We build underwater vehicles to order for harbour, dam and dry-dock contractors, one customer at a time.
They now ask for a tracked ROV that also swims freely and carries an electric arm.

1. Volume: 5 a year. It is a premium product; reliability counts for more than price.
2. Depth: 100 m in seawater. Every dry space is proof tested at 15 bar.
3. Size with the arm stowed: at most 1,300 mm wide, 1,200 mm long and 900 mm high. Mass in air: at most 300 kg.
4. Swimming: move in any direction, sideways too, and hold position in a current of 0.75 m/s.
5. Crawling: 0.2 m/s on flat concrete floors. It must also turn on the spot on a dry deck.
6. Afloat: level, and buoyant by no more than 5 kg, so that it rises if power fails. We use it in sea and fresh water.
7. Arm: lift 4 kg at full reach in air. The jaws reach 450 mm ahead of the vehicle's foremost part, and down to the floor in front. They hold round bars of 20 to 45 mm.
8. Tether: it brings 400 V DC, 6 kW, an earth core and an optical fibre. Its anchorage bears an upward pull of 3,300 N.
9. Launch: one lifting point, from which the vehicle hangs level and which bears twice its weight.
10. Safety: all drives stop if the link fails or the electronics get wet. The arm holds its load without power.
11. Sight: the pilot sees ahead and sees the jaws, in the dark too.
12. Service: the electronics come out on deck with hand tools, without dismantling the vehicle.
13. Customers add an instrument of their own. Leave a place for it at the bow and one free underwater connection.

The designer's answer:

**What the brief asks of the structure**

At 100 m the sea presses with 10 bar, and the proof test with 15. I plan for 263 kg in air, or 2,580 N. To float with 4 kg of steel in the jaws, it needs about 261 litres of displacement (261 × 1.025 = 268 kg). Volume is therefore as scarce as strength.

**Reaching ahead from a short vehicle**

| Layout | Result |
|---|---|
| Shoulder fixed amidships, 704 mm behind the bow line | The arm must be about 1,190 mm long; 4 kg alone then takes 46 N m, before the arm's own weight |
| Shoulder fixed near the bow | The stowed elbow sticks out; the vehicle grows to about 1,250 mm |
| Shoulder on a slide | A 745 mm arm does both; costs one more axis |

I take the slide. It runs in an open bay on the right, with the electronics housing on the left. Driven travel is 507 mm. Run out, the jaw tips stand 503 mm ahead of the front ducts. With the upper arm 25° below level and the forearm plumb, they reach 12 mm below the tracks.

**Swimming any way, and pressing down to crawl**

Two axial thrusters and one crosswise would swim, but sideways force would be small. Four level thrusters at 45° push equally ahead and sideways. I estimate 170 N each, so 4 × 170 × 0.707 = 481 N. A full frontal box of 1.15 × 0.8 m in 0.75 m/s needs 0.5 × 1,025 × 1.2 × 0.92 × 0.75² = 318 N.

A vehicle that floats has no grip. Four vertical thrusters press it down with up to 680 N, and their spread also corrects trim when the arm runs out. Crawling therefore draws thruster power all the time.

Moulded rubber tracks would need a mould for ten tracks a year. I use two 10B stainless chains per track with 60 welded cleats. The sprocket has 22 teeth: 22 × 15.875 mm × 40 rpm = 0.23 m/s.

**A flat box under 10 bar**

A cylinder bears pressure better. Around these cameras and converters it needs about 274 mm inside, and there are 266 mm between deck and lifting plate. A box also gives the converters a flat floor that the sea cools.

The box is 316 × 616 × 229 mm with 16 mm walls. A long strip with built-in edges gives 0.5 × 1.5 × (284/16)² = 236 MPa at proof, against a yield of 240. The side walls give a little at the corners, which eases those edges; I estimate 177 MPa, still to be tested. With 12 mm walls the same sum gives 444 MPa.

**Floating level**

Ten floats of closed-cell foam, 0.29 g/cm³, hold about 165 litres and carry 165 × 0.735 = 121 kg. Most sit above the frame, for stability. A keel float and a side float lift the arm's side. Sixteen stations take 1 kg lead weights; eight are used in the sea, five on the left and three on the right, and seven of these come off for fresh water.

Eleven weights would leave only 2 kg of buoyancy. The jaws keep hold of their load when power fails, and 4 kg of steel weighs 3.5 kg in water, so the vehicle would sink. Each weight left off gives 0.91 kg: 2 + 3 × 0.91 = 4.7 kg. Three can't be shared equally between the sides. With the centre of buoyancy at least 100 mm above that of gravity (estimate), the odd one tilts the vehicle by 0.91 × 373 / (263 × 100) = 0.013, or 0.7°. In fresh water, with one weight left, I estimate just under 2°.

**What each axis needs and has**

| Axis | Needs | Has |
|---|---|---|
| Track | Turning on dry deck at a friction of 0.7: 0.7 × 2,580 × 778 / (4 × 904) × 0.056 = 22 N m scrub, + about 13 rolling (estimate) = 35 | 30 N m, 45 peak |
| Slide | 40 kg allowed, on a 30° slope: 196 N | 31 N m / 42 mm = 738 N |
| Shoulder lift | 4 kg at 727 mm = 28.5 N m, plus about 22 for the arm (estimate) | 52 N m, 107 peak |
| Shoulder yaw | 51 × sin 30° = 26 N m on the same slope | 52 N m |
| Elbow | 12.3 N m, plus about 4 for the forearm, 2.6 kg at 160 mm (estimate) | 31 N m |
| Wrist | 4 kg 100 mm off axis: 3.9 N m | 31 N m |
| Gripper | 39 N of load | about 125 N per jaw |
| Camera tilt | 0.62 kg at 30 mm: 0.2 N m | 3 N m |

The joints share one layout in two sizes: frameless motor, strain wave reducer, crossed roller bearing and spring brake. In the larger, the motor gives 0.5 × 160 × 0.7 = 56 N m, so the reducer's 52 sets the limit. Its brake holds 1.2 × 160 = 192 N m. The arm tube, 60 × 2 mm, sees 107,000 / 4,500 = 24 MPa at peak, beside its screw holes. On the slide, 51 N m over blocks 128 mm apart is 400 N, against 11.4 kN per block.

The gripper's M6 screw turns 0.4 N m into about 600 N at 25 % efficiency, and locks itself.

**Pieces for five vehicles a year**

| Family | Material | Process, and what it asks |
|---|---|---|
| Floats | foam | milled from slabs; cuts reachable from the faces |
| Deck, belly and side plates | 6061-T6 | laser-cut, tapped, anodised; flat parts |
| Frame, 25 × 25 × 2 tube | 6063-T6 | sawn, drilled, fittings and feet welded; crush sleeves under bolts |
| Housing halves, joint housings | 6061-T6 | milled or turned, anodised |
| Thruster cans, noses, shafts | 316 | turned |
| Propellers | 316 | milled from plate; rounded roots |
| Ducts | PA12 | sintered; struts and pad in one piece |
| Road rollers | acetal | turned; runs wet without grease |
| Cleats, lifting plate, lug | 316 | laser-cut, welded |
| Rack; pinion | 316; phosphor bronze | toothed from bar; hobbed |

Motors, reducers, bearings, seals, chains, rails, cameras, lamps and connectors are bought. Five zinc anodes protect the aluminium they are in metal contact with, beside all this stainless steel.

**One tether, many wet cables**

Two 3 kW converters make 48 V, each for four thrusters and a track. Eight thrusters take 8 × 1.8 N m × 272 rad/s = 3.9 kW at the shafts. Each thruster, track and lamp has its own isolated data port, so one flooded cable silences only itself. An enable line must stay high for the drives to run.

The customer's instrument has a socket of its own in the housing's left wall, with 24 V, 1 A, through a resetting fuse, and Ethernet. A blank plug closes it until then. Eight ports on the Ethernet switch would all be taken without it, so the switch has ten.

The arm's 8 mm trunk cable runs through a drag chain of 51 mm bend radius, fixed at the middle of the travel. Slack loops behind the shoulder let the arm yaw and lift.

**Hanging from a crane, held by a tether**

A 10 mm steel plate lifts the frame's rails from below, with its lug over the centre of gravity. The tether's M12 eye bolt passes through the deck into a 25 × 50 mm beam between the side plates. The pull bends the beam with 477 N m, or 88 MPa beside the thread.

**Building and opening it**

1. Close and pressure-test thrusters, track drives, joints, gripper and housing on the bench.
2. Build the chassis and wrap on the finished tracks.
3. Fit deck, posts, slide and arm.
4. Set on the frame with its thrusters, then cameras and floats.
5. Slide the housing in from the bow, plug in, and trim in a tank.

For service the housing slides out again with frame and floats in place. Two lid screws stand under the window rings, so those rings come off first.

**Check against the brief**

| Need | Verdict |
|---|---|
| 1 Volume, price | Suits five a year; not costed |
| 2 Depth, proof | To be tested; the flat walls set the limit, and a stress calculation with window openings and tapped holes must come before release. Lamps, cameras, tilt servo, log and beacon have no depth rating yet: order them for 15 bar |
| 3 Size, mass | Met: 1,148 × 1,043 × 802 mm; 263 kg estimated |
| 4 Current | To be tested; half the level thrusters always run in reverse, where each must give (318 − 240) / (2 × 0.707) = 55 N |
| 5 Crawling | Speed met, 0.23 m/s; turning on deck needs peak torque, to be tested; ask the motor's maker how long it bears 35 N m |
| 6 Afloat | About 4.7 kg buoyant, and level within 1° in the sea and 2° in fresh water with the arm stowed, by estimate, to be tested in the tank; run out, the arm tips the bow down and the vertical thrusters must correct it; with a full load 4.7 − 3.5 = 1.2 kg of buoyancy is left to rise with when power fails, so at 100 m the foam may lose at most 1.2 / (165 × 1.025) = 0.7 % of its volume, which its maker must confirm |
| 7 Arm | Reach met, 503 mm and the floor; bars of 14 to 50 mm fit, but the thickest are held mainly by friction on the rubber pads, and 4 kg takes 51 of 52 N m before the seal's drag, both to be tested; past 52, the forearm must be lightened |
| 8 Tether | Met: 15 of 20 A in the connector; 88 of 240 MPa in the beam; the bolt is rated 340 kg, or 3,335 N |
| 9 Lift | To be tested; the posts pull on an 8 mm deck with windows: work out its bending at 2 × 2,580 = 5,160 N first, and rib it if it yields. The first lift shows whether it hangs level |
| 10 Safety | To be tested; the enable line stops the drives, and brakes and a self-locking screw hold the arm; that the line also cuts the tilt servo's 24 V isn't shown, and must be added |
| 11 Sight | Ahead met: main and tilting cameras, two lamps. Jaws missed at the floor, elsewhere to be tested: the arm camera looks back down at the arm's root, so the tilting camera must watch them from 327 mm to the side, and at the floor its own shelf hides them. The arm camera must move to a light bracket on the wrist housing, far enough out to see past the gripper, which asks for a new cable run. At the shoulder this adds about 0.7 N m for the camera and 0.5 for the bracket, less 0.6 for the old stalk and saddle: 50.5 + 0.6 = 51 N m; the view and the light there are to be tested |
| 12 Service | Met: four screws and the plugs free the housing; its walls alone weigh 11.9 × 2.7 = 32 kg, so a table must take it at the bow |
| 13 Customer's instrument | Place to be tested: the front posts have spare bolts, but the arm and cables pass close by, so a clear space still has to be drawn; connection met: the ninth socket in the housing's left wall is free, with a fused supply and Ethernet |

Other weak spots: only 12 mm of ground clearance under the keel float, which suits flat floors and little else, and almost no torque to spare at the shoulder.

**Still to be done**

1. Work out the arm camera's bracket, its line of sight past the gripper and its cable run, which the model that follows doesn't have yet. Then refit the camera and look at the jaws over the elbow's whole range, by the vehicle's own light. Bracket and cable run hold up release; only the look can wait for the first finished arm.
2. Check in the tank that it floats level and no more than 5 kg buoyant, and shift weights if it doesn't; then cut the power with 4 kg in the jaws. This doesn't hold up release; the sums, the tilt servo's cut-off and the instrument's clear space asked for above do.

design.py (build123d, millimetres) builds the pieces and their assembly, and ends with product, the parts list, where each made piece names the folder of its shop programs. Its other words: bodies: what moves as one, the first standing still; joins: how the copies of a body hold; joints: a tree, each at 0 in the pose drawn; flexible: thin and springy; stops: copies that meet at the end of a range; loops: pins that close a linkage; couples: gears, screws, belts and cables; cables: drawn only; order: each copy with the way it comes from, and how far; show: about six seconds of the product at work; yearly: how many are made in a year; spec: the ratings, loads, sizes and flows of such a product; drives: what moves each axis; tools: tool points with their payload; balances: it walks, flies, swims or balances. Part 1 of 6:

FILE: design.py
"""Tracked, free-swimming ROV with a sliding electric arm. x to the right, y from the bow aft, z up from the tracks' underside."""

import math
from collections import defaultdict, namedtuple
from contextlib import contextmanager

from build123d import *


X, Y, Z = Vector(1, 0, 0), Vector(0, 1, 0), Vector(0, 0, 1)
UP = (Align.CENTER, Align.CENTER, Align.MIN)
CUT = Mode.SUBTRACT
PITCH = {2.5: 0.45, 3: 0.5, 4: 0.7, 5: 0.8, 6: 1, 8: 1.25, 10: 1.5, 12: 1.75, 16: 2}  # ISO metric coarse
CLEAR = {2.5: 2.9, 3: 3.4, 4: 4.5, 5: 5.5, 6: 6.6, 8: 9, 12: 12.5}
SLIP, BOND = 0.05, 0.06  # on diameter: off a spigot, round a bonded ring
CENTRED = 0.02  # on diameter: off a spigot that centres a reducer
WORKING_BAR, PROOF_BAR, SEAL_BAR = 10, 15, 25  # it dives to 100 m, where the housing's walls bear half their yield stress; every sealed room is proof tested
K5, N7 = 0.006, 0.012  # ISO 286: onto a shaft, and off a bore, that a ball bearing is pressed to
RING_W, RING_DEEP = 2.7, 1.5  # groove of a 2 mm O-ring
GLAND, GLAND_STUB, GLAND_H, GLAND_BOSS = 10, 10, 20, 22  # M10 x 1.5 cable penetrator, and the boss that gives it a full thread
GLAND_CORD, TETHER_THREAD, PLUG_Z = 1.5, 16, (6, 32)  # the O-ring under a bulkhead fitting's head; where a plug sits on its socket
SOCKET_D, TRUNK_SOCKET_D, TRUNK_THREAD = 14, 16, 12
JACK_X, JACK_W, JACK_L, JACK_H, JACK_HEAD = 10.5, 6, 15, 4, 3  # the keyed socket on each motor's driver, and the head of its plug
ANODE_D, ANODE_T, ANODE_SEAT = 60, 14, 8

# Chassis
HALF, CHASSIS_L, SIDE_T = 358, 910, 12
INNER = HALF - SIDE_T
DECK_Z, DECK_T, DECK_FRONT = 190, 8, 4
BELLY_Z, BELLY_T, BELLY_L = 44, 10, 745
SIDE_LOW, SIDE_TOP, BELLY_TOP = 40, DECK_Z - DECK_T, BELLY_Z + BELLY_T
DECK_SCREW_Y = (30, 200, 370, 540, 710, 880)
BELLY_SCREW_Y = (124, 256, 388, 520, 652, 735)
STRIP_L, STRIP_H, STRIP_W, STRIP_T, STRIP_Y = 636, 35, 30, 4, -3
STRIP_SCREWS, SPARE_HOLES = [(x, 18) for x in (-258, -20, 150, 258)], [(x, 18) for x in (-300, 300)]
BRACE_H, BRACE_W, BRACE_L, BRACE_T, BRACE_Y = 50, 25, 30, 4, 23
BRACE_FOOT, BRACE_UP = 16, 38  # its two screws, from the corner
KEEL_X, KEEL_Y, KEEL_H, KEEL_STEP = (52, 308), (-5, 660), 32, (218, 12)
KEEL_SCREWS = [(x, y) for x in (90, 270) for y in (70, 345, 620)]
LOG_AT, LOG_D, LOG_H, LOG_PITCH = (-48, 48), 96, 32, 60  # velocity log
LOG_SCREWS = [(LOG_AT[0] + s * LOG_PITCH / 2, LOG_AT[1]) for s in (-1, 1)]
ANODES = [(s * 200, 705) for s in (-1, 1)]  # the plate is left bare under them
LOOM_LANES, LOOM_CLAMP_Y, CLAMP_L, CLAMP_H = [12 * k - 10 for k in range(5)], (180, 600), 16, 12  # cables on the belly plate
LOOM_SCREW_X = (LOOM_LANES[0] - 11, LOOM_LANES[-1] + 11)
ANCHOR_AT, ANCHOR_STUD = (-140, 885), 30  # the tether's eye bolt
BEAM_W, BEAM_H, BEAM_SCREW_Z = 25, 50, (142, 157)  # it is screwed through the deck into a beam between the side plates
DECK_BAYS = (-270, -215), (-185, -83), (-53, -10)  # windows under the housing, whose shoes slide on the two strips between them
WEIGHT_L, WEIGHT_H, WEIGHT_T, WEIGHT_SEAT, WEIGHT_PITCH = 80, 40, 30, 10, 50  # trim weights of 1 kg, outside the side plates and over the tracks
WEIGHT_Y, WEIGHT_Z = [200 + 85 * k for k in range(8)], 168
TRIM = {-1: WEIGHT_Y[3:], 1: WEIGHT_Y[3:6]}  # the stations that are taken in the sea, at left and right

# Tracks: ISO 606 10B-1 chain with bent tabs on every outer link
CHAIN_P, CHAIN_ROLLER, CHAIN_B1, CHAIN_B2, CHAIN_PIN, CHAIN_PIN_L, CHAIN_H, CHAIN_PLATE = 15.875, 10.16, 9.65, 13.28, 5.08, 19.6, 14.73, 1.6
TEETH, RUN, TOOTH_W, TOOTH_TIP, TOOTH_RELIEF = 22, 49, 9, 119, (2, 7)  # the side relief of ISO 606 leads the chain on
CHAIN_R = CHAIN_P / 2 / math.sin(math.pi / TEETH)
CLEAT_L, CLEAT_W, CLEAT_T, CLEAT_RISE = 165, 26, 2, 10.3  # the platform height of an ISO 606 K attachment
PLUG_WELD_X, PLUG_WELD_D = 75, 6  # each end of a cleat is welded to a tab through a hole
TRACK_X, STRAND = 452, 58
AXLE_Z, IDLER_Y = CHAIN_R + CLEAT_RISE + CLEAT_T, 58
DRIVE_Y = IDLER_Y + RUN * CHAIN_P  # the drive is aft
ROLLER_D, ROLLER_Y = 101, tuple(190 + 128 * k for k in range(5))
FLANGE_D, FLANGE_T, FLANGE_PLAY, FLANGE_ROOT = 118, 6, 1, 90  # a flange on the inner side of each chain keeps a sagging run on the rollers
AXLE_D, AXLE_L, STUD, STUD_L, WASHER_T = 20, 166, 12, 30, 2.5
TRACK_PLATE_T, TRACK_PLATE_H = 10, 90
TAKE_UP = (-10, 8)  # the idler's slot: longer than the pitch that it goes back when two links are taken out
WHEEL_BORE, BUSH_FLANGE, BUSH_L = 23, 1.5, 15
WHEEL_MID = TRACK_X - HALF  # the track's middle, from the side plate
DRIVE_PILOT, DRIVE_FLANGE, DRIVE_PCD, DRIVE_D, DRIVE_FACE, DRIVE_BOLTS = 56, 104, 92, 80, 70, 60
DRIVE_PIN_Z, DRIVE_CAN_L, TRACK_MOTOR_L, DRIVE_LANDS, DRIVE_SCREW_ANGLES = -40, 166, 120, (74, 70), (30, 150, 270)
SLIP_L, SLIP_STEP, SLIP_RING, SLIP_SCREW = 16, 9, 11, 4.5  # a can or cap that is pushed on: its spigot, and from its mouth the step, the O-ring and the screws

# Frame
TUBE, SLEEVE, WALL = 25, 30, 2
RAIL_Z, FRONT_Y, REAR_Y = 479, 25, 940
RAIL_TOP, RAIL_LOW = RAIL_Z + TUBE / 2, RAIL_Z - TUBE / 2
XA, XB, XC, XD, XE = -500, -302, 62, 322, 523  # the five long rails, left to right
CORNER_L, CORNER_BOLT, TEE_L, TEE_BOLT, STUB_L, STUB_BOLT, SOCKET_L = 75, 45, 115, 45, 45, 30, 72
SOCKET_BOLTS = (20, 46)  # below the sleeve
CRUSH_D = {6: 10, 8: 12}  # by thread: sleeves that keep a tightened bolt from squeezing a tube
CRUSH_L, LONG_CRUSH_L = TUBE - WALL, (SLEEVE + TUBE) / 2 - WALL  # to a tube's far wall, from its own face and from a fitting's
STUB_REACH = SLEEVE / 2 + STUB_BOLT
FOOT_L, FOOT_W, FOOT_T, FOOT_HOLES = 110, 30, 6, (-47, -25, 25, 47)
BAY_POST_Y, RIGHT_POST_Y, LEFT_POST_Y = (FRONT_Y, 460, 760), (200, 546), (200, 480, 850)
LOW_RAIL_Z, END_PLATE_T, END_PLATE_BOLTS = 282, 4, (261, 320, 372)
BAY_SPARE_Z, RIGHT_SPARE_Z = (211,), (254, 290, 326)  # the front posts have bolts for extra gear; in the others these holes let the water in
LIFT_X, LIFT_Y, LIFT_T, LIFT_ARM_Y, LIFT_FORK = (-430, 75), (372, 690), 10, (502, 574), 60  # its prongs bear close on both sides of the middle post
LIFT_BOLTS = [(XB, 560), (XC, 535), (XC, 670)]
COVER_X, COVER_Y, COVER_T = (-60, 70), (522, 694), 2  # over the lifting plate, behind the lug
LUG_AT, LUG_T = (0, 480, 735), 12  # over the centre of gravity

# Thrusters: z runs from the duct's mouth to the end of the can
DUCT_L, DUCT_R, THROAT_R, PAD, PAD_PITCH = 90, 78, 66, 85, 56
CAN_D, NOSE_TIP, NOSE_SEAT, CAN_FRONT, CAN_SEAM, CAN_END = 68, 56, 50, 100, 195, 245
COLLAR_Z, COLLAR_PCD, CAP_WALL = 78, 58.5, 4
CAN_BOSS, OUTLET = CAN_END - CAP_WALL + GLAND_STUB, (16, 0, 11)  # the cable leaves sideways, close behind the can
HUB_D, HUB_Z, PROP_R, PROP_PITCH, BLADES = 22, (28, 55), 65, 112, 3
BLADE_CUT = 4.4, 8  # width of a cut square to the axis, at root and tip: the blade is 4 thick at the hub and 2 at the tip
ROOT_R, ROOT_SINK = 7, 0.1  # the blades' roots are rounded for the cutter
PROP_BORE, PROP_SLOT, PROP_PIN_Z = 9, 3.2, HUB_Z[1] - 1.7  # the shaft is smaller here than under the seal, whose lips pass the pin's hole on a fitting sleeve
SHAFT_BEARING_Z, STATOR_Z, STATOR_D, STATOR_L, ROTOR_BORE, WEB_Z = (68, 178), 126, 58, 40, 16, 189
CAN_LAND, CAN_THREAD, CAP_LANDS, DIMPLE = 62, 60, (62, 58), 1.5  # O-ring land and M60 x 1 thread; the cap's seats, and the dimples for its screws
SEAL_PRESS = 0.1  # ISO 6194: the metal case of a shaft seal is sold this much over its bore
CAN_BAND_D, CAN_BAND_L, CAP_SCREW_ANGLES = 69, 12, (60, 180, 300)
DRIVER_PITCH = 38
THRUSTER_X, THRUSTER_Z, VECTOR = {s: (XA + XE) / 2 + s * 410 for s in (-1, 1)}, 300, 45
HANGER_W, HANGER_T, HANGER_FOOT, HANGER_BOLT, MOUNT_T = 66, 12, 60, 25, 10
LAMP_Z, LAMP_D, LAMP_BODY, LAMP_FRONT = 430, 50, 40, -5
WELL_Y, WELL_R, WELL_MOUTH_Z, WELL_BOLT = (330, 755), 80, 620, 24

LEFT_X, LEFT_Y, SEAM_Y, LEFT_MID, LEFT_TOP = (-518, 74), (66, 1005), 543, 582, 744
LOW_FRONT, TONGUE = 96, (-335, 150)
RECESS_X, RECESS_Y, LOW_RECESS_Y = -150, (400, 600), 700
TRIM_CUT = (-60, 890)  # the lower float ends short at the left of the stern, for level trim
LEFT_WELL_X, RIGHT_WELL_X = (-410, -340), 430
EDGE_R, LOW_EDGE_R, NOTCH_W, NOTCH_DEEP, FLOAT_HOLE = 10, 5, 32, 48, 11
LEFT_BOLTS = [(XA, y) for y in (215, 455, 631, 865)] + [(XC, y) for y in (152, 292, 865)]
SEAM_X, SEAM_D, SEAM_DEEP, SEAM_HOLE = (-405, -197), 46, 50, 24
RIGHT_X, RIGHT_Y, RIGHT_MID, RIGHT_TOP, RIGHT_SEAM_X = (295, 534), (165, 1005), 622, 754, 415
RIGHT_BOLTS = [(XE, 205)] + [(x, y) for x in (XD, XE) for y in (466, 627, 865)]
SIDE_FLOAT_X, SIDE_FLOAT_Y, SIDE_FLOAT_Z = (308, 534), (400, 665), 238  # it bears the arm's side up, so that the vehicle floats level
NOSE_X, NOSE_Y, NOSE_TOP = (293, 534), 8, (754, 782)
NOSE_SCREWS = [(348, 740), (504, 740), (406, 658)]
NOSE_NOTCH_Z, NOSE_NOTCH_R, NOSE_GROOVE = (680, 528), 24, (364, 25, 58)
NOSE_NOTCH_DEEP, NOSE_GROOVE_Z, NOSE_POCKET, NOSE_POCKET_DEEP = 36, 756, (364, 386, 112, 144), 10
TOP_CABLE_AT, BEACON_AT, BEACON_CABLE_AT, BEACON_PITCH = (-82, 86), (-228, 880), (-228, 828), 70
BEACON_RECESS, BEACON_Z, PLUG_WAY = (100, 64), LEFT_TOP - 6, 20  # the beacon's plug passes down through both floats
SPLICE_AT = (-142, 86, 784)
WEAR_X, WEAR_Z, WEAR_T = (-120, 77), (548, 705), 3
WEAR_SCREWS = [(-80, 660), (30, 660)]

# Pressure housing, about the middle of its joint face
HULL_AT, HULL_W, HULL_L, HULL_R, HULL_WALL, HULL_SKIN = (-134, 380, 290), 316, 616, 28, 16, 16
HULL_LOW, HULL_HIGH, HULL_LIP, LIP_LOW, LIP_HIGH, LIP_NOTCH = 85, 144, 12, 20, 16, 6
HULL_FLOOR, HULL_CORD = HULL_SKIN - HULL_LOW, 3
Port = namedtuple("Port", "x opening boss flange pcd start glass")
PORTS, PORT_Z, GLASS_T = (Port(-64, 54, 76, 108, 94, 90, 63), Port(57, 74, 100, 120, 110, 30, 86)), 84, 12  # DIN 7080 glasses
GLASS_PLAY, GASKET_T, CUSHION_T, CUSHION_SET = 1, 0.5, 4, 3.3  # each lies between a fibre gasket and a rubber cushion, which takes up the standard's tolerances
END_SCREW_X = (-112, PORTS[0].x, -3, PORTS[1].x, 108)
HULL_SCREWS = ([(x, s * (HULL_L + HULL_LIP) / 2) for s in (-1, 1) for x in END_SCREW_X]
               + [(s * (HULL_W + HULL_LIP) / 2, 84 * k) for s in (-1, 1) for k in range(-3, 4)]
               + [(a * (HULL_W / 2 - 4), b * (HULL_L / 2 - 4)) for a in (-1, 1) for b in (-1, 1)])
SHOE_W, SHOE_L, SHOE_T, SHOE_END = 166, 110, 15, 360
SHOE_DECK, SHOE_HULL = (72, 348), (50, 275)  # its screws, from the housing's middle
TRAY_Z, TRAY_T, PILLARS = 11, 4, [(x, y) for x in (-120, 120) for y in (-230, -10, 240)]
CONVERTER_AT, CONVERTER_PITCH = [(x, 110) for x in (-55, 55)], 200
SHUNT_AT, SHUNT_L, SHUNT_PITCH = [(x, -75) for x, _ in CONVERTER_AT], 100, 120  # each takes the braking energy of one converter's drives
CAN_HUB_AT, CAN_HUB_W, CAN_HUB_L, CAN_HUB_H, CAN_HUB_PITCH = [(x, -215) for x, _ in CONVERTER_AT], 90, 70, 28, 90
CAMERA_Y, CAMERA_PITCH = -225, 110
BOARD_T, BOARD_LIFT, BOARD_EDGE = 1.6, 8, 5
FUSE_BOARD, FUSE_AT, CONTROL_BOARD, CONTROL_AT = (120, 100), ((-64, 130), (64, 130)), (100, 80), (-55, -40)
FUSE_WAYS, FUSE_Y, FUSE_STUDS, CONTROL_WAYS = [14 * k for k in range(-3, 4)], 20, ((-16, -16), (16, -16)), [11 * k for k in range(-3, 4)]
LAMP_WAY, TRACK_WAY, LAST_WAY = 4, 5, 6  # on a fuse board, after its four thrusters; the last feeds the control board or the arm
ENABLE_IN, ENABLE_OUT, CAN_PLUG, SENSOR_PLUGS = (42, -38), ((44, -6), (44, 8)), (44, -20), {"leak": -34, "depth": -20, "switch": 5, "attitude": 25}  # plugs on the two kinds of board
SWITCH_AT, SWITCH_PITCH, COMPASS_AT, COMPASS_PITCH = (62, -30), 110, (0, -120), 50
EARTH_AT, LEAK_AT = (100, 258), (CONTROL_AT[0] + SENSOR_PLUGS["leak"], -125)  # on the floor, which is left bare under the earth terminal
REAR_GLANDS = [(36 * k, -33) for k in range(-3, 4)] + [(36 * k - 90, -57) for k in range(4)]
TETHER_AT, FIBRE_AT, DEPTH_AT, VENT_AT = (54, -56), (90, -57), (120, -57), (60, -45)  # the vent is in the left wall
SIDE_GLANDS = [(y, -45) for y in (-270, -240, -140, -110, -50, 170, 214, 265, -80)]  # the last is free for the customer's instrument
TRUNK_GLAND, HULL_ANODES = 4, ((-HULL_W / 2, 5, -53), (0, HULL_L / 2, 80))  # an anode on each half

# Slide: size 15 profile rails, rack of module 1.5
BASE_X, BASE_Y, BASE_T = (120, 305), (70, 895), 8
BASE_Z = DECK_Z + BASE_T
GUIDE_X, GUIDE_Y, GUIDE_H, GUIDE_HOLES = (133, 254), (82, 832), 15, [97 + 60 * k for k in range(13)]
GUIDE_SCREWS = [(x, y) for x in GUIDE_X for y in GUIDE_HOLES[::2]]
BLOCK_Y, BLOCK_L, BLOCK_H, BLOCK_PITCH, BLOCK_THREAD = (640, 768), 61.4, 28, 26, 5
STOP_D, STOP_H, BUFFER_BORE, BUFFER_D, BUFFER_H, OVERRUN = 14, 9, 10, 18, 5, 3  # the drive's range ends this much short of the buffers
SLIDE_RANGE = (BLOCK_Y[1] + BLOCK_L / 2 + BUFFER_D / 2 - GUIDE_HOLES[-1], BLOCK_Y[0] - BLOCK_L / 2 - BUFFER_D / 2 - GUIDE_HOLES[0])
HOME_AT, HOME_L, HOME_GAP, HOME_CABLE_Z, MAGNET_D, MAGNET_T = (190, 626), 44, 5, 304, 10, 4  # a reed switch in the carriage finds a magnet at each end of the travel
GROMMET_HOLE, GROMMET_BORE, GROMMET_D, GROMMET_BARB, GROMMET_LIP = 12, 6, 15, 13, 1.5  # in the pedestal's panel, round the reed switch's cable
MAGNETS = [(HOME_AT[0], HOME_AT[1] - travel) for travel in (0, 495)]
MODULE, PINION_TEETH, PINION_W, BACKLASH = 1.5, 56, 14, 0.12
PINION_R, RACK_PITCH = MODULE * PINION_TEETH / 2, math.pi * MODULE
RACK_X, RACK_Y, RACK_W, RACK_H, RACK_GAPS = 220, (88, 888), 20, 15, (-155, 8)  # gaps, counted from under the pinion
RACK_SCREW_Y = tuple(128 + 180 * k for k in range(5))
PINION_AT = (212, 842, BASE_Z + RACK_H - MODULE + PINION_R)
BASE_SCREWS = [(170, y) for y in (170, 400, 600, 870)] + [(x, 88) for x in (146, 239, 267)]
CHANNEL_X, CHANNEL_Y, CHANNEL_W, CHANNEL_H, CHANNEL_T = 292, (72, 892), 25, 15, 2
CHANNEL_SCREWS = [(CHANNEL_X + x, y) for y in (82, 108) for x in (-5, 5)] + [(CHANNEL_X, y) for y in (840, 880)]
TRUNK, TRUNK_X, TRUNK_CLAMP_Y = 8, CHANNEL_X - 4, 412  # the arm's cable, and where it is held in the channel
TRUNK_SCREWS = [(CHANNEL_X + 5.5, TRUNK_CLAMP_Y + y) for y in (-8, 8)]
DRAG_W, DRAG_H, DRAG_P, DRAG_SIDE, DRAG_BAR, DRAG_RUNG = 18, 19, 20, 4, 2, 8  # the drag chain, in which the arm's cable lies
DRAG_LINKS, DRAG_BEND_Y, DRAG_END = (13, 8, 4), 760, 48  # links in the channel, in the bend and in the upper run; it is fixed at the middle of the travel
DRAG_R = DRAG_P / 2 / math.sin(math.pi / 2 / DRAG_LINKS[1])
DRAG_Y, DRAG_Z = [DRAG_BEND_Y - n * DRAG_P for n in DRAG_LINKS[::2]], [BASE_Z + CHANNEL_T + z for z in (0, 2 * DRAG_R)]  # its fixed and its moving end
DRAG_SCREWS = [[(CHANNEL_X, y - k * DRAG_P, z + DRAG_BAR) for k in (1, 2)] for y, z in zip(DRAG_Y, DRAG_Z)]
TOW_W, TOW_H, TOW_T, TOW_CLAMP_Y, TOW_SCREW_Y, TOW_SCREW_Z = 35, 25, 5, 596, 39, 286  # the angle on the pedestal that carries the moving end and a second clamp
CARRIAGE_X, CARRIAGE_Y, CARRIAGE_T = (112, 275), (616, 792), 10
CARRIAGE_Z = BASE_Z + BLOCK_H
CARRIAGE_TOP = CARRIAGE_Z + CARRIAGE_T
LUG_SCREWS, LUG_PINS, LUG_H, LUG_TOE = [(x, 780) for x in (160, 190)], [(x, 780) for x in (136, 204)], 22, 16  # the pins take the rack's force
SPLITTER_X, SPLITTER_Y, SPLITTER_H, SPLITTER_SCREWS = (131, 251), (670, 752), 20, [(141, 742), (215, 676)]
ARM_SOCKETS = [(239 - 24 * (k % 2), 682 + 11 * k) for k in range(5)]  # staggered, so that their leads leave side by side through the leg's window
PINION_SOCKET, YAW_SOCKET, HOME_SOCKET, FEED_SOCKET = (143, 682), (179, 740), (HOME_AT[0], 682), (215, 740)
BRANCH_SOCKETS, BRANCH_Z = [*ARM_SOCKETS, PINION_SOCKET, YAW_SOCKET, HOME_SOCKET], 330
GUARD_R, GUARD_T, GUARD_W, GUARD_FOOT, GUARD_SCREWS = PINION_R + 6, 3, 23, 6, [(224, y) for y in (768, 784)]

ARM_X, ARM_Y, YAW_Z, TABLE_D, TABLE_T, SHOULDER_H = 191, 704, 440, 120, 10, 44
RIM_PCD, RIM_ANGLES = 110, (-30, 0, 30, 150, 180, 210)  # screws for cable clips
PEDESTAL_W, PEDESTAL_L, LEG_T, PANEL_T = 130, 100, 10, 3
LEG_X = [ARM_X + s * (PEDESTAL_W + LEG_T) / 2 for s in (-1, 1)]
LEG_FOOT_Y, LEG_SCREWS, PANEL_Z = (-18, 18), [(y, s) for y in (-38, 38) for s in (16, 66)], (262, 400)
EAR, EAR_T, EAR_X = 49, 6, 20
YAW_RANGE, YAW_STOP, YAW_STOP_R, YAW_STOP_DEEP, YAW_ANODE = 170, 172, 45.5, 4, (30, -PEDESTAL_L / 2, 46)  # a pin in an arc keeps the cables from winding up
UPPER_ARM, UPPER_ANGLE, ARM_D, ARM_WALL, SPIGOT_L, SPIGOT_BORE, LEAD_IN = 414, 6, 60, 2, 30, 42, 0.7
CHEEK_T, SHOULDER_FACE, ELBOW_FACE, ROOT, NECK = 10, -42, -35, 90, 55  # the shoulder is a drum
HEAD_CHEEK, THROAT, COLLAR_L, ARM_DROP = 8, 9, 10, 25  # the knuckle's underside is cut back, so that the arm drops below level and reaches the ground
TIE_AT, TIE_W, BUNDLE_R = (165, 255), 4.8, ARM_D / 2 + 3
FOREARM_D, HEAD_TOP, HEAD_LOW, HEAD_SPIGOT = 70, 41, 84, 15
BAND_Z, BAND_W, LINER_D, LINER_LIP = 14.5, 14, FOREARM_D + 2, 4
SADDLE_AT, SADDLE_W, SADDLE_L, SADDLE_TOP, STALK_X, STALK_T, STALK_H = 318, 78, 36, 40, 20, 6, 150
STALK_HOLES, STALK_FOOT_T, STALK_FOOT_PITCH = [(0, STALK_H - 10), (0, STALK_H - 26)], 3, (24, 50)
GRIP_D, GRIP_MOTOR, GRIP_WALL, GRIP_L = 68, 53, 90, 116
PIVOT, PIVOT_Z, GRIP_STROKE, JAW_TIP, JAW_W, ROD_D, ROD_TOP, ROD_THREAD = 20, 104, 12, 158, 24, 12, 68, 22
CROSS_Z, CROSS_PIN, CROSS_SLOT, SCREW_END = PIVOT_Z - GRIP_STROKE / 2, 5, 5.5, ROD_TOP + 20.5
JAW_PAD_L, JAW_PAD_T, VEE_DEEP, VEE_HEEL = 12, 2, 6.5, 11  # rubber pads at the tips, and behind them a vee for bars of 14 to 50
ROD_WAY, ROD_BUSH_D, ROD_BUSH_Z, ROD_RING_Z, PIN_SEAT = 17, 20, 70, (81, 85.5), 4.98  # the rod runs in a plastic bush with a seal and, outside it, a wiper; the jaws' pins are pressed in
HUB_T, BRAKE_T, CAP_T, QUILL_L, CUP_T, LEADS_R = 10, 9, 5, 20, 7.5, 21
PILOT_H, CUP_PILOT_H, BOSS_T, DOWEL_L, DOWEL_ANGLE = 5, 3.5, 4, 12, 30  # the output's pilot and dowel; the flexspline's pilot and boss
SLEEVE_WALL, SLEEVE_L, SLEEVE_Z = 0.25, 8.5, 0.5  # the hard track of the seal's lips, pressed on the output hub
BRAKE_FLANGE, QUILL_PRESS, SHAFT_FIT = 2.5, 0.04, 0.01  # the wave generator runs within 0.025 of the circular spline's axis, and its Oldham hub allows 0.04
CAP_BORE, CAP_ROOM, HAT_D, HAT_T = 48, 8, 56, 3  # the cap has room for the driver's plug and a turn of its lead
ROTOR_SHAFT, SHAFT_FLAT, SNAP_W, SNAP_DEEP = 8, 3.6, 0.9, 0.75  # a retaining ring is picked to fill its groove, so that the bearing has no end float


class Joint(namedtuple("Joint", "size output od width pcd mesh cup boss boss_bore boss_pcd boss_screws pilot dowel bearing race race_w seal motor stack gap bore winding ratio motor_torque hold rated peak")):
    """One size of strain wave joint. Lengths run from the output face inward."""
    r = property(lambda j: j.od / 2 + 7)
    output_pcd = property(lambda j: j.bearing - 12)
    track = property(lambda j: j.bearing + 2)
    dowel_at = property(lambda j: circle_of(j.output_pcd, 1, 0, DOWEL_ANGLE)[0])
    race_seat = property(lambda j: round(j.race - N7, 2))
    race_end = property(lambda j: HUB_T + j.race_w)
    spline = property(lambda j: HUB_T + j.cup)
    set_screw = property(lambda j: (8, 0, j.spline - 3))
    web = property(lambda j: j.spline + j.width + 3.5)
    stator = property(lambda j: j.web + 3 + j.winding)
    collar = property(lambda j: j.web - 3 + QUILL_L)
    brake = property(lambda j: j.collar + CUP_T + 3.5)
    back = property(lambda j: j.brake + BRAKE_T)
    brake_screws = property(lambda j: circle_of(j.od - 4, 3, 0, 30))
    end = property(lambda j: j.back + 7)
    gland = property(lambda j: j.end + CAP_ROOM + GLAND_STUB)


J17 = Joint(17, "17", od=60, width=6.5, pcd=54, mesh=43, cup=17.5, boss=27, boss_bore=11, boss_pcd=19, boss_screws=6, pilot=28, dowel=4, bearing=50, race=61, race_w=5, seal=65,
            motor=50, stack=14, gap=35, bore=26, winding=4, ratio=120, motor_torque=0.42, hold=0.7, rated=31, peak=70)
J20 = Joint(20, "20", od=70, width=7.5, pcd=62, mesh=51, cup=20, boss=32, boss_bore=16, boss_pcd=24, boss_screws=8, pilot=34, dowel=6, bearing=60, race=76, race_w=8, seal=80,
            motor=60, stack=10, gap=43, bore=33, winding=4.5, ratio=160, motor_torque=0.5, hold=1.2, rated=52, peak=107)
J17_WIDE = J17._replace(output="17 wide", race=66, race_w=8, seal=70)  # the slide's: a larger bearing for the overhung pinion
WRIST_FACE = HEAD_LOW + HEAD_SPIGOT + J17.back

# Cameras
TILT_AT, TILT_L, TILT_D, TILT_FLAT = (-136, 34, 535), 120, 64, 28
SHELF_X, SHELF_W, SHELF_H, SHELF_T, SHELF_BOLT_X = (-240, -4), 40, 30, 5, (-223, -52)
SHELF_TOP, SHELF_BACK = RAIL_TOP + SHELF_T, FRONT_Y + TUBE / 2 + SHELF_T
PIVOT_BLOCK_X, PIVOT_BLOCK_T, SERVO_X = -235, 12, (-68, -17)
PIVOT_D, PIVOT_SLOT = 12, 6  # the camera's cable slips into the pivot's bore from behind
PIVOT_SCREWS = [(PIVOT_BLOCK_X + PIVOT_BLOCK_T / 2, y) for y in (14, 30)]
SERVO_SCREWS, SERVO_FOOT_SCREWS, SERVO_FOOT_T = [(x, 28) for x in (-60, -25)], [(-10, y) for y in (20, 30)], 2
DOME_X, DOME_Y, DOME_Z, DOME_W, DOME_H, DOME_L = -433, 38, 538, 84, 76, 66
DOME_ANGLE, DOME_ANGLE_Y, DOME_BOLT_X, DOME_SCREW_Y = (75, 90, 5), (14, 108), (-410, -387), (56, 90)
TOP_CAM_AT, TOP_CAM_W, TOP_CAM_SCREWS, TOP_CAM_LEAD = (-178, 38, 722), 78, [(-256, 160), (-200, 100)], (-192, 49)


# ---------------------------------------------------------------- features that many pieces share

def at(origin, z=Z, x=None):
    return Location(Plane(origin=origin, x_dir=x, z_dir=z))


def circle_of(pcd, count, z=0, start=0):
    return [(pcd / 2 * math.cos(a), pcd / 2 * math.sin(a), z) for a in (math.radians(start + 360 * k / count) for k in range(count))]


def level(points, z):
    return [(p[0], p[1], z) for p in points]


def corners(centre, w, h):
    return [(centre[0] + a * w / 2, centre[1] + b * h / 2) for a in (-1, 1) for b in (-1, 1)]


def pair(centre, dx=0, dy=0):
    return [(centre[0] + s * dx / 2, centre[1] + s * dy / 2) for s in (-1, 1)]


def both(centre, reach):
    return [centre - reach, centre + reach]


def radial(d, z, angles):
    """Places on a round face, each with its outward direction."""
    return [(Vector(d / 2, 0, z).rotate(Axis.Z, a), X.rotate(Axis.Z, a)) for a in angles]


def rect(x0, x1, y0, y1, r=0):
    return [(x0, y0, r), (x1, y0, r), (x1, y1, r), (x0, y1, r)]


def outline(points):
    """A face through (x, y) or (x, y, corner radius)."""
    if sum(a[0] * b[1] - a[1] * b[0] for a, b in zip(points, points[1:] + points[:1])) < 0:
        points = points[::-1]
    face = Face(Wire.make_polygon([p[:2] for p in points]))
    for r in sorted({p[2] for p in points if len(p) > 2 and p[2]}):
        face = face.fillet_2d(r, [v for v in face.vertices() if any(p[2:] == (r,) and math.dist(p[:2], (v.X, v.Y)) < 1e-4 for p in points)])
    return face


def pad(outlines, plane, amount, mode=Mode.ADD):
    """Extrudes outlines that are drawn on a plane."""
    extrude([plane * outline(points) for points in outlines], amount=amount, dir=plane.z_dir, mode=mode)


def block(x0, x1, y0, y1, z0, z1, r=0, mode=Mode.ADD):
    pad([rect(x0, x1, y0, y1, r)], Plane.XY.offset(z0), z1 - z0, mode)


def boss(points, way, d, length, mode=Mode.ADD):
    with Locations(*[at(p, way) for p in points]):
        Cylinder(d / 2, length, align=UP, mode=mode)


def drill(points, way, d, depth):
    boss(points, way, d, depth, CUT)


def tap(points, way, size, depth):
    """A blind thread, with its core hole two pitches deeper."""
    drill(points, way, size, depth)
    drill(points, way, round((size - PITCH[size]) * 20 - 0.01) / 20, depth + 2 * PITCH[size])


def countersink(points, way, size, depth):
    drill(points, way, CLEAR[size], depth)
    with Locations(*[at(p, way) for p in points]):
        Cone(1.12 * size + 0.1, CLEAR[size] / 2, 1.12 * size + 0.1 - CLEAR[size] / 2, align=UP, mode=CUT)


def turned(profile, mode=Mode.ADD, place=Location()):
    """Revolves (diameter, z) or (diameter, z, chamfer) about z."""
    plain, points = [Vector(p[0] / 2, 0, p[1]) for p in profile], []
    for k, (p, v) in enumerate(zip(profile, plain)):
        points += [v + (w - v).normalized() * p[2] for w in (plain[k - 1], plain[(k + 1) % len(plain)])] if len(p) > 2 else [v]
    add(Solid.revolve(Face(Wire.make_polygon(points)), 360, Axis.Z).moved(place), mode=mode)


def groove(d, z, deep=RING_DEEP, width=RING_W):
    """The four points of a groove in a turned profile; a negative width runs toward -z."""
    return [(d, z), (d - 2 * deep, z), (d - 2 * deep, z + width), (d, z + width)]


def make_ring(bore, d, height, z=0):
    with BuildPart() as ring:
        turned([(bore, z), (d, z), (d, z + height), (bore, z + height)])
    return ring.part


def thread(male, d, pitch, start, end):
    return {"male": male, "d": d, "pitch": pitch, "from": list(start), "to": list(end)}


def tapped(points, way, size, depth):
    return [thread(False, size, PITCH[size], p, Vector(p) + way * depth) for p in points]


ACROSS = Plane(origin=(0, 0, 0), x_dir=X, z_dir=-Y)  # draws (x, z) and extrudes toward the bow
ALONG = Plane(origin=(0, 0, 0), x_dir=Y, z_dir=X)  # draws (y, z) and extrudes to the right


# ---------------------------------------------------------------- standard parts

KEY = {2.5: 2, 3: 2.5, 4: 3, 5: 4, 6: 5, 8: 6}
FLATS = {3: 5.5, 4: 7, 5: 8, 6: 10, 8: 13, 12: 18}


def hexagon(flats, z, amount, mode=Mode.ADD):
    pad([[p[:2] for p in circle_of(flats / math.cos(math.pi / 6), 6)]], Plane.XY.offset(z), amount, mode)


def make_cap_screw(d, length):
    head = {2.5: 4.5, 3: 5.5, 4: 7, 5: 8.5, 6: 10, 8: 13}[d]
    with BuildPart() as screw:
        turned([(0, -length), (d, -length, 0.1 * d), (d, 0), (head, 0), (head, d, 0.1 * d), (0, d)])
        hexagon(KEY[d], d, -0.55 * d, CUT)
    return screw.part


def make_button_screw(d, length):
    head, h = {3: 5.7, 4: 7.6, 5: 9.5, 6: 10.5}[d], 0.55 * d
    with BuildPart() as screw:
        turned([(0, -length), (d, -length, 0.1 * d), (d, 0), (head, 0), (head, 0.15 * h), (0.85 * head, 0.55 * h), (0.5 * head, h), (0, h)])
        hexagon({3: 2, 4: 2.5, 5: 3, 6: 4}[d], h, -0.6 * h, CUT)
    return screw.part


def make_countersunk_screw(d, length):
    with BuildPart() as screw:
        turned([(0, -length), (d, -length, 0.1 * d), (d, -0.62 * d), (2.24 * d, 0), (0, 0)])
        hexagon(0.62 * d, 0, -0.45 * d, CUT)
    return screw.part


def make_tapping_screw(d, length):
    with BuildPart() as screw:
        turned([(0, -length), (0.2 * d, -length), (d, 0.8 * d - length), (d, 0), (1.9 * d, 0), (1.9 * d, 0.48 * d), (1.27 * d, 0.83 * d), (0, 0.83 * d)])
        with Locations((0, 0, 0.83 * d)):
            Box(d, 0.2 * d, 0.8 * d, mode=CUT)
            Box(0.2 * d, d, 0.8 * d, mode=CUT)
    return screw.part


def make_set_screw(d, length):
    with BuildPart() as screw:
        turned([(0, -length), (d, -length, 0.12 * d), (d, 0), (0, 0)])
        hexagon(d / 2, 0, -d / 2, CUT)
    return screw.part


def make_nut(d):
    with BuildPart() as nut:
        hexagon(FLATS[d], 0, 0.85 * d)
        Hole(d / 2)
    return nut.part


def make_lock_nut(d):
    metal, height = {4: (3.2, 5), 5: (4.7, 6.2), 6: (5.2, 7), 8: (6.8, 9.2), 12: (10.8, 14.4)}[d]
    with BuildPart() as nut:
        hexagon(FLATS[d], 0, metal)
        Cylinder(0.46 * FLATS[d], height, align=UP)
        Hole(d / 2)
    return nut.part


def make_rod(d, length):
    with BuildPart() as rod:
        turned([(0, -length), (d, -length, 0.6), (d, 0), (0, 0)])
    return rod.part


def make_pin(d, length):
    with BuildPart() as pin:
        turned([(0, 0), (d, 0, 0.1 * d), (d, length, 0.1 * d), (0, length)])
    return pin.part


def make_spring_pin(d, length):
    """ISO 8752, as it sits in its drilled hole."""
    with BuildPart() as pin:
        turned([(0.6 * d, 0), (0.8 * d, 0), (d, 0.2 * d), (d, length - 0.2 * d), (0.8 * d, length), (0.6 * d, length)])
        block(-0.06 * d, 0.06 * d, -d, 0, 0, length, mode=CUT)
    return pin.part


def make_o_ring(bore, cord):
    with BuildPart() as ring:
        Torus((bore + cord) / 2, cord / 2)
    return ring.part


def make_lip_seal(shaft, d, width):
    """Its back lies on z = 0, and it is open toward +z, which is to face the sea."""
    h = d - shaft
    with BuildPart() as seal:
        turned([(shaft + 0.35 * h, 0), (d, 0), (d, width), (d - 0.25 * h, width), (d - 0.25 * h, 0.3 * width), (shaft + 0.45 * h, 0.3 * width), (shaft + 0.45 * h, 0.9 * width),
                (shaft + 0.2 * h, 0.9 * width), (shaft, 0.7 * width), (shaft, 0.6 * width)])
    return seal.part


def make_bulkhead_fitting(d, length, size=GLAND, cupped=False):
    """A sealed unit that screws into a wall. Its head has the groove for an O-ring."""
    with BuildPart() as fitting:
        turned([(0, -GLAND_STUB), (size, -GLAND_STUB), (size, 0), (d, 0), (d, length, 1), *([(d - 6, length), (d - 6, length - 4)] if cupped else []), (0, length - 4 * cupped)])
        hexagon({GLAND: 17, TRUNK_THREAD: 19, TETHER_THREAD: 24}[size], 0, PLUG_Z[0])
        turned([(size + 0.9, 0), (size + 5, 0), (size + 5, 0.76 * GLAND_CORD), (size + 0.9, 0.76 * GLAND_CORD)], CUT)
    return fitting.part


def make_elbow_penetrator():
    with BuildPart() as elbow:
        add(make_bulkhead_fitting(14, OUTLET[2] + 6))
        boss([(0, 0, OUTLET[2])], X, 9, OUTLET[0])
    return elbow.part


def make_cable_plug(socket):
    low, high = PLUG_Z
    with BuildPart() as plug:
        turned([(socket, low), (socket + 3, low, 0.5), (socket + 3, high - 10, 1), (socket - 3, high - 10), (socket - 5, high), (0, high), (0, low + 10.5), (socket, low + 10.5)])
    return plug.part


def make_blank_plug():  # short enough to pass the left posts as the housing slides in
    low = PLUG_Z[0]
    with BuildPart() as plug:
        turned([(SOCKET_D, low), (SOCKET_D + 3, low, 0.5), (SOCKET_D + 3, low + 13, 1), (0, low + 13), (0, low + 10.5), (SOCKET_D, low + 10.5)])
    return plug.part


JACK_KEY = [(JACK_X + x, y) for x, y in ((-2, -6.5), (2, -6.5), (2, 5), (0.5, 6.5), (-2, 6.5))]


def jack(z, height):
    block(*both(JACK_X, JACK_W / 2), *both(0, JACK_L / 2), z, z + height)


def driver_socket(z):
    jack(z, JACK_H)
    pad([JACK_KEY], Plane.XY.offset(z + 1), JACK_H - 1, CUT)


def make_driver_plug():  # its cores leave toward -y
    with BuildPart() as plug:
        pad([JACK_KEY], Plane.XY.offset(1), JACK_H - 1)
        jack(JACK_H, JACK_HEAD)
    return plug.part


def make_ring_terminal():  # its wire leaves along x
    with BuildPart() as terminal:
        Cylinder(4.75, 0.8, align=UP)
        block(0, 8, -1.7, 1.7, 0, 0.8)
        boss([(7.3, 0, 2.45)], X, 4.9, 10.5)
        drill([(0, 0, 0)], Z, 5.3, 0.8)
    return terminal.part


def make_standoff(d, length):
    with BuildPart() as post:
        hexagon(FLATS[d], 0, length)
        boss([(0, 0, 0)], -Z, d, 6)
        drill([(0, 0, length)], -Z, d, min(10, length - 1.5))
    return post.part


# ---------------------------------------------------------------- chassis

POST_FEET = ([((XC, y), X) for y in BAY_POST_Y] + [((XD, y), Y) for y in RIGHT_POST_Y] + [((XB - TUBE, y), Y) for y in LEFT_POST_Y])
FOOT_SCREWS = [(x + way.X * s, y + way.Y * s) for (x, y), way in POST_FEET for s in FOOT_HOLES]
SHOE_SCREWS = corners(HULL_AT, 2 * SHOE_DECK[0], 2 * SHOE_DECK[1])
DECK_SCREWS = [(s * (HALF - SIDE_T / 2), y) for s in (-1, 1) for y in DECK_SCREW_Y]


def make_deck():
    with BuildPart() as deck:
        block(-HALF, HALF, DECK_FRONT, CHASSIS_L, 0, DECK_T, 4)
        bay = [rect(45, 150, y0, y1, 12) for y0, y1 in ((205, 262), (300, 332), (492, 530), (690, 732))]
        bay += [[(70, 362, 8), (150, 362, 8), (150, 440, 8)], [(50, 640, 8), (150, 560, 8), (150, 640, 8)]]
        bow = [[(198, 38, 6), (275, 38, 6), (275, 68, 6), (232, 68, 6)], rect(150, 196, 52, 100, 22), rect(-322, -306, 46, 104, 7), rect(-284, -240, 50, 100, 10)]
        hidden = [rect(*xs, y0, y1, 15) for xs in DECK_BAYS for y0, y1 in ((150, 365), (395, 610))] + [rect(-270, -10, 770, 860, 25)]
        hidden += [rect(310, 341, y0, y1, 12) for y0, y1 in ((60, 135), (280, 440), (630, 860))]
        pad(bay + bow + hidden, Plane.XY, DECK_T, CUT)
        drill(level(DECK_SCREWS + STRIP_SCREWS, 0), Z, CLEAR[5], DECK_T)
        drill(level(FOOT_SCREWS + SHOE_SCREWS, 0), Z, 6, DECK_T)
        drill(level(BASE_SCREWS + CHANNEL_SCREWS, 0), Z, 5, DECK_T)
        drill(level([ANCHOR_AT, *SPARE_HOLES], 0), Z, CLEAR[12], DECK_T)
    return deck.part


def make_belly_plate():
    with BuildPart() as belly:
        block(-INNER, INNER, DECK_FRONT, BELLY_L, 0, BELLY_T, 2)
        pad([rect(-290, -45, y0, y0 + 155, 30) for y0 in (130, 315, 500)] + [rect(165, 310, 375, 590, 30)], Plane.XY, BELLY_T, CUT)
        drill([(x, y, 0) for x in LOOM_SCREW_X for y in LOOM_CLAMP_Y], Z, 4, BELLY_T)
        drill(level(STRIP_SCREWS + pair((0, BRACE_Y), 2 * (INNER - BRACE_FOOT)), 0), Z, 5, BELLY_T)
        drill(level(KEEL_SCREWS + ANODES, 0), Z, 6, BELLY_T)
        drill(level(LOG_SCREWS, 0), Z, CLEAR[5], BELLY_T)
        drill(level([LOG_AT], 0), Z, 22, BELLY_T)
        for s in (-1, 1):
            tap([(s * INNER, y, BELLY_T / 2) for y in BELLY_SCREW_Y], -s * X, 5, 12)
    return belly.part


def axle_holes(thickness):
    """Holes for the roller axles, the idler's slot, and the way of its tension screw."""
    drill([(0, y, AXLE_Z) for y in ROLLER_Y], X, CLEAR[12], thickness)
    with BuildSketch(ALONG) as slot:
        with Locations((IDLER_Y + sum(TAKE_UP) / 2, AXLE_Z)):
            SlotCenterToCenter(TAKE_UP[1] - TAKE_UP[0], CLEAR[12])
    extrude(slot.sketch, amount=thickness, dir=X, mode=CUT)
    drill([(thickness / 2, 0, AXLE_Z)], Y, CLEAR[5], IDLER_Y + TAKE_UP[0])


def make_side_plate():
    low = AXLE_Z - DRIVE_FLANGE / 2 - 2
    with BuildPart() as plate:
        pad([[(0, SIDE_LOW, 6), (DRIVE_Y - 70, SIDE_LOW, 20), (DRIVE_Y - 35, low, 20), (CHASSIS_L, low, 40), (CHASSIS_L, SIDE_TOP, 2), (0, SIDE_TOP, 2)]], ALONG, SIDE_T)
        pad([rect(y + 12, y + 116, AXLE_Z + 24, SIDE_TOP - 26, 15) for y in ROLLER_Y[:-1]], ALONG, SIDE_T, CUT)
        axle_holes(SIDE_T)
        drill([(0, DRIVE_Y, AXLE_Z)], X, DRIVE_PILOT + 0.3, SIDE_T)
        drill([(0, DRIVE_Y + u, AXLE_Z + v) for u, v, _ in circle_of(DRIVE_PCD, 6)] + [(0, BRACE_Y, BELLY_TOP + BRACE_UP)], X, 5, SIDE_T)
        drill([(0, y, BELLY_Z + BELLY_T / 2) for y in BELLY_SCREW_Y], X, CLEAR[5], SIDE_T)
        drill([(0, ANCHOR_AT[1], z) for z in BEAM_SCREW_Z], X, CLEAR[6], SIDE_T)
        drill([(0, y, WEIGHT_Z) for station in WEIGHT_Y for y in both(station, WEIGHT_PITCH / 2)], X, 6, SIDE_T)
        tap([(SIDE_T / 2, y, SIDE_TOP) for y in DECK_SCREW_Y], -Z, 5, 14)
    return plate.part


def make_anchor_beam():
    middle = SIDE_TOP - BEAM_H / 2
    with BuildPart() as beam:
        block(-INNER, INNER, *both(0, BEAM_W / 2), *both(0, BEAM_H / 2))
        tap([(ANCHOR_AT[0], 0, BEAM_H / 2)], -Z, 12, 26)
        for s in (-1, 1):
            tap([(s * INNER, 0, z - middle) for z in BEAM_SCREW_Z], -s * X, 6, 16)
    return beam.part


def make_trim_weight():
    with BuildPart() as weight:
        block(*both(0, WEIGHT_L / 2), *both(0, WEIGHT_H / 2), 0, WEIGHT_T, 4)
        drill(level(pair((0, 0), WEIGHT_PITCH), 0), Z, CLEAR[6], WEIGHT_T)
        drill(level(pair((0, 0), WEIGHT_PITCH), WEIGHT_SEAT), Z, 12, WEIGHT_T)
    return weight.part


def make_track_plate():
    with BuildPart() as plate:
        pad([rect(0, DRIVE_Y + 52, AXLE_Z - TRACK_PLATE_H / 2, AXLE_Z + TRACK_PLATE_H / 2, 30)], ALONG, TRACK_PLATE_T)
        pad([rect(y + 26, y + 106, AXLE_Z - 24, AXLE_Z + 24, 20) for y in ROLLER_Y], ALONG, TRACK_PLATE_T, CUT)
        axle_holes(TRACK_PLATE_T)
        drill([(0, DRIVE_Y, AXLE_Z)], X, WHEEL_BORE, TRACK_PLATE_T)
    return plate.part


def angle_section(w, h, t):
    return [(0, 0), (w, 0), (w, t), (t, t), (t, h), (0, h)]


def edge_strip(way):
    """An angle along x, its foot aft and its face standing up (1) or hanging down (-1)."""
    with BuildPart() as strip:
        pad([[(y, way * z) for y, z in angle_section(STRIP_W, STRIP_H, STRIP_T)]], ALONG.offset(-STRIP_L / 2), STRIP_L)
        drill([(x, y - STRIP_Y, 0) for x, y in STRIP_SCREWS], way * Z, CLEAR[5], STRIP_T)
    return strip.part


def make_upper_strip():
    return edge_strip(-1)


def make_lower_strip():
    return edge_strip(1)


def make_corner_brace():
    with BuildPart() as brace:
        pad([angle_section(BRACE_W, BRACE_H, BRACE_T)], ALONG.offset(-BRACE_L / 2), BRACE_L)
        drill([(0, BRACE_FOOT, 0)], Z, CLEAR[5], BRACE_T)
        drill([(0, 0, BRACE_UP)], Y, CLEAR[5], BRACE_T)
    return brace.part


def arches(lanes, d, y, length):
    """Ways for cables under a clamp."""
    pad([[(x - d / 2, 0), (x + d / 2, 0), (x + d / 2, d, d / 2 - 0.2), (x - d / 2, d, d / 2 - 0.2)] for x in lanes], ACROSS.offset(-y - length / 2), length, CUT)

def make_loom_clamp():
    with BuildPart() as clamp:
        block(LOOM_SCREW_X[0] - 6, LOOM_SCREW_X[1] + 6, -CLAMP_L / 2, CLAMP_L / 2, 0, CLAMP_H, 3)
        arches(LOOM_LANES, 7, 0, CLAMP_L)
        drill([(x, 0, 0) for x in LOOM_SCREW_X], Z, CLEAR[4], CLAMP_H)
    return clamp.part


def make_velocity_log():
    with BuildPart() as log:
        turned([(0, -LOG_H), (LOG_D, -LOG_H, 3), (LOG_D, -10), (LOG_D - 22, -10), (LOG_D - 22, 0), (16, 0), (16, 18), (0, 18)])
        drill(level(pair((0, 0), LOG_PITCH), 0), -Z, 5, 9)
        drill(circle_of(50, 4, -LOG_H), Z, 28, 1)
    return log.part


def make_anode():
    with BuildPart() as anode:
        turned([(CLEAR[6], 0), (ANODE_D, 0), (ANODE_D - 10, ANODE_T), (12, ANODE_T), (12, ANODE_SEAT), (CLEAR[6], ANODE_SEAT)])
    return anode.part


def make_eye_bolt():
    with BuildPart() as eye:
        turned([(0, -ANCHOR_STUD), (12, -ANCHOR_STUD), (12, 0), (30, 0), (30, 8), (18, 12), (0, 12)])
        with Locations(at((0, 0, 27), X)):
            Torus(21, 6)
    return eye.part


# ---------------------------------------------------------------- tracks

def chain_links():
    """Where each link's middle lies. The idler turns about z at the origin, the drive lies along x, and y points out of the loop."""
    half, span = TEETH // 2, RUN * CHAIN_P
    top = [Vector(k * CHAIN_P, CHAIN_R) for k in range(RUN)] + [Vector(span, 0) + Vector(0, CHAIN_R).rotate(Axis.Z, -180 * k / half) for k in range(half)]
    pins = top + [Vector(span, 0) - p for p in top]
    return [Location((p + q) / 2, (0, 0, math.degrees(math.atan2(q.Y - p.Y, q.X - p.X)))) for p, q in zip(pins, pins[1:] + pins[:1])]


def make_chain():
    side = CHAIN_B2 / 2 + 0.05
    with BuildPart() as inner:
        with BuildSketch(Plane.XY.offset(-CHAIN_B2 / 2), Plane.XY.offset(CHAIN_B1 / 2)):
            SlotCenterToCenter(CHAIN_P, CHAIN_H)
        extrude(amount=(CHAIN_B2 - CHAIN_B1) / 2)
        with GridLocations(CHAIN_P, 0, 2, 1):
            Cylinder(CHAIN_ROLLER / 2, CHAIN_B1)
            Cylinder(CHAIN_PIN / 2 + 0.04, CHAIN_PIN_L, mode=CUT)
    with BuildPart() as outer:
        with BuildSketch(Plane.XY.offset(side)):
            SlotCenterToCenter(CHAIN_P, CHAIN_H)
            Rectangle(CHAIN_P, CLEAT_RISE, align=(Align.CENTER, Align.MIN))
        extrude(amount=CHAIN_PLATE)
        block(-CHAIN_P / 2, CHAIN_P / 2, CLEAT_RISE - CHAIN_PLATE, CLEAT_RISE, side, side + 14)  # the tab that takes a cleat
        mirror(about=Plane.XY)
        with GridLocations(CHAIN_P, 0, 2, 1):
            Cylinder(CHAIN_PIN / 2, CHAIN_PIN_L)
    return Part(Compound([(outer, inner)[k % 2].part.solid().moved(place) for k, place in enumerate(chain_links())]).wrapped)


def make_cleat():
    with BuildPart() as cleat:
        block(-CLEAT_L / 2, CLEAT_L / 2, -CLEAT_W / 2, CLEAT_W / 2, 0, CLEAT_T, 1.5)
        pad([[(x - w / 2, -way * 8, 1), (x + w / 2, -way * 8, 1), (x, way * 9, 1)] for x, way, w in ((-63, 1, 15), (-16, -1, 19), (0, 1, 19), (16, -1, 19), (63, 1, 15))], Plane.XY, CLEAT_T, CUT)
        drill([(x, 0, 0) for x in both(0, PLUG_WELD_X)], Z, PLUG_WELD_D, CLEAT_T)
    return cleat.part


def spool(rim, width, drum, core, hub, bore, play, relief=None):
    """The profile of a wheel with a rim under each chain, which is relieved for teeth or else has a flange beside it; z = 0 is the side plate."""
    face = CHAIN_PIN_L / 2 + FLANGE_PLAY
    if relief:
        crown = [(rim - 2 * relief[1], -width / 2), (rim, relief[0] - width / 2), (rim, width / 2 - relief[0]), (rim - 2 * relief[1], width / 2), (drum, width / 2)]
    else:
        crown = [(rim, -width / 2), (rim, width / 2), (FLANGE_ROOT, width / 2), (FLANGE_ROOT, face), (FLANGE_D, face, 1.5), (FLANGE_D, face + FLANGE_T), (drum, face + FLANGE_T)]
    half = [(bore, play, 0.5), (hub, play, 1), *((d, WHEEL_MID - STRAND + z, *edge) for d, z, *edge in ((hub, -width / 2), *crown, (drum, 28), (core, 28)))]
    far = [(d, 2 * WHEEL_MID - z, *edge) for d, z, *edge in half[2:]]
    return [*half, *far[::-1], (hub, AXLE_L - play, 1), (bore, AXLE_L - play, 0.5)]


def sprocket_blank():
    with BuildPart() as blank:
        turned(spool(TOOTH_TIP, TOOTH_W, 78, 45, 40, WHEEL_BORE, 2, TOOTH_RELIEF))
    return blank.part


def make_sprocket():
    seat, open_by = 0.505 * CHAIN_ROLLER + 0.05, math.radians(30)
    foot = Vector(CHAIN_R - seat * math.sin(open_by), seat * math.cos(open_by))  # where a roller's seat meets the flank
    tip = foot + Vector(math.cos(open_by), math.sin(open_by)) * 7
    with BuildPart() as sprocket:
        add(sprocket_blank())
        with BuildSketch(mode=Mode.PRIVATE) as gap:
            with BuildLine():
                ThreePointArc(foot, (CHAIN_R - seat, 0), (foot.X, -foot.Y))
                Polyline((foot.X, -foot.Y), (tip.X, -tip.Y), (tip.X + 3, 0), tip, foot)
            make_face()
        with BuildSketch():
            with PolarLocations(0, TEETH, start_angle=90):
                add(gap.sketch)
        extrude(amount=AXLE_L, mode=CUT)
        drill([(-30, 0, WHEEL_MID)], X, 8, 60)  # the drive pin
    return sprocket.part


def make_road_roller():
    with BuildPart() as roller:
        turned(spool(ROLLER_D, 8, 70, 45, 36, AXLE_D + 0.25, 0.5))
    return roller.part


def axle_profile():
    end = AXLE_L + STUD_L
    return [(0, -STUD_L), (STUD, -STUD_L, 1.2), (STUD, 0), (AXLE_D - SLIP, 0, 1), (AXLE_D - SLIP, AXLE_L, 1), (STUD, AXLE_L), (STUD, end, 1.2), (0, end)]


def make_roller_axle():
    with BuildPart() as axle:
        turned(axle_profile())
    return axle.part


def make_idler_axle():
    with BuildPart() as axle:
        turned(axle_profile())
        drill([(-STUD / 2, 0, z) for z in (-SIDE_T / 2, AXLE_L + TRACK_PLATE_T / 2)], X, 5, STUD)
    return axle.part


def make_flanged_bush():
    with BuildPart() as bush:
        turned([(AXLE_D, BUSH_FLANGE, 0.45), (30, BUSH_FLANGE, 0.2), (30, 0), (WHEEL_BORE, 0), (WHEEL_BORE, 1.2 - BUSH_L), (WHEEL_BORE - 1.4, -BUSH_L), (AXLE_D, -BUSH_L)])
    return bush.part


def slip_spigot(lands, z, way=1):
    """A seat for screws, and beyond it a smaller one for the O-ring, which so passes their holes untouched."""
    wide, narrow = (d - SLIP for d in lands)
    return [(wide, z), (wide, z + SLIP_STEP * way, 0.3), (narrow, z + SLIP_STEP * way), *groove(narrow, z + SLIP_RING * way, width=way * RING_W), (narrow, z + SLIP_L * way, 0.7)]


def slip_socket(lands, z):
    """The mouth that takes a slip_spigot."""
    return [(lands[0], z, 0.5), (lands[0], z + SLIP_STEP + 0.5), (lands[1], z + SLIP_STEP + 0.5, 1)]


DRIVE_SEAM = SLIP_L - DRIVE_FACE


def make_drive_housing():  # z = 0 is the side plate's inner face
    with BuildPart() as housing:
        turned([(40, SIDE_T, 0.7), (DRIVE_PILOT, SIDE_T, 1), (DRIVE_PILOT, 0), (DRIVE_FLANGE, 0, 0.5), (DRIVE_FLANGE, -10, 0.5), (DRIVE_D, -10), (DRIVE_D, DRIVE_SEAM, 0.5),
                *slip_spigot(DRIVE_LANDS, DRIVE_SEAM, -1), (47 - N7, -DRIVE_FACE, 0.7), (47 - N7, -4), (38, -4), (38, -2), (40, -2)])
        drill(circle_of(DRIVE_PCD, 6), -Z, CLEAR[5], 10)
        tap(circle_of(DRIVE_BOLTS, 4, -DRIVE_FACE, 45), Z, 4, 9)
        for point, out in radial(DRIVE_LANDS[0], DRIVE_SEAM - SLIP_SCREW, DRIVE_SCREW_ANGLES):
            tap([point], -out, 4, 8.5)
    return housing.part


DRIVE_CAN_SCREWS = radial(DRIVE_D, SLIP_SCREW, [-a for a in DRIVE_SCREW_ANGLES])


def make_drive_can():
    with BuildPart() as can:
        turned([*slip_socket(DRIVE_LANDS, 0), (DRIVE_LANDS[1], DRIVE_CAN_L - GLAND_STUB), (GLAND, DRIVE_CAN_L - GLAND_STUB), (GLAND, DRIVE_CAN_L), (DRIVE_D, DRIVE_CAN_L, 2), (DRIVE_D, 0, 0.5)])
        for point, out in DRIVE_CAN_SCREWS:
            drill([point], -out, CLEAR[4], 4)
    return can.part


DRIVE_LAND, DRIVE_SEAT = 25 - 0.02, 25 + K5  # under the seals; in the bearings
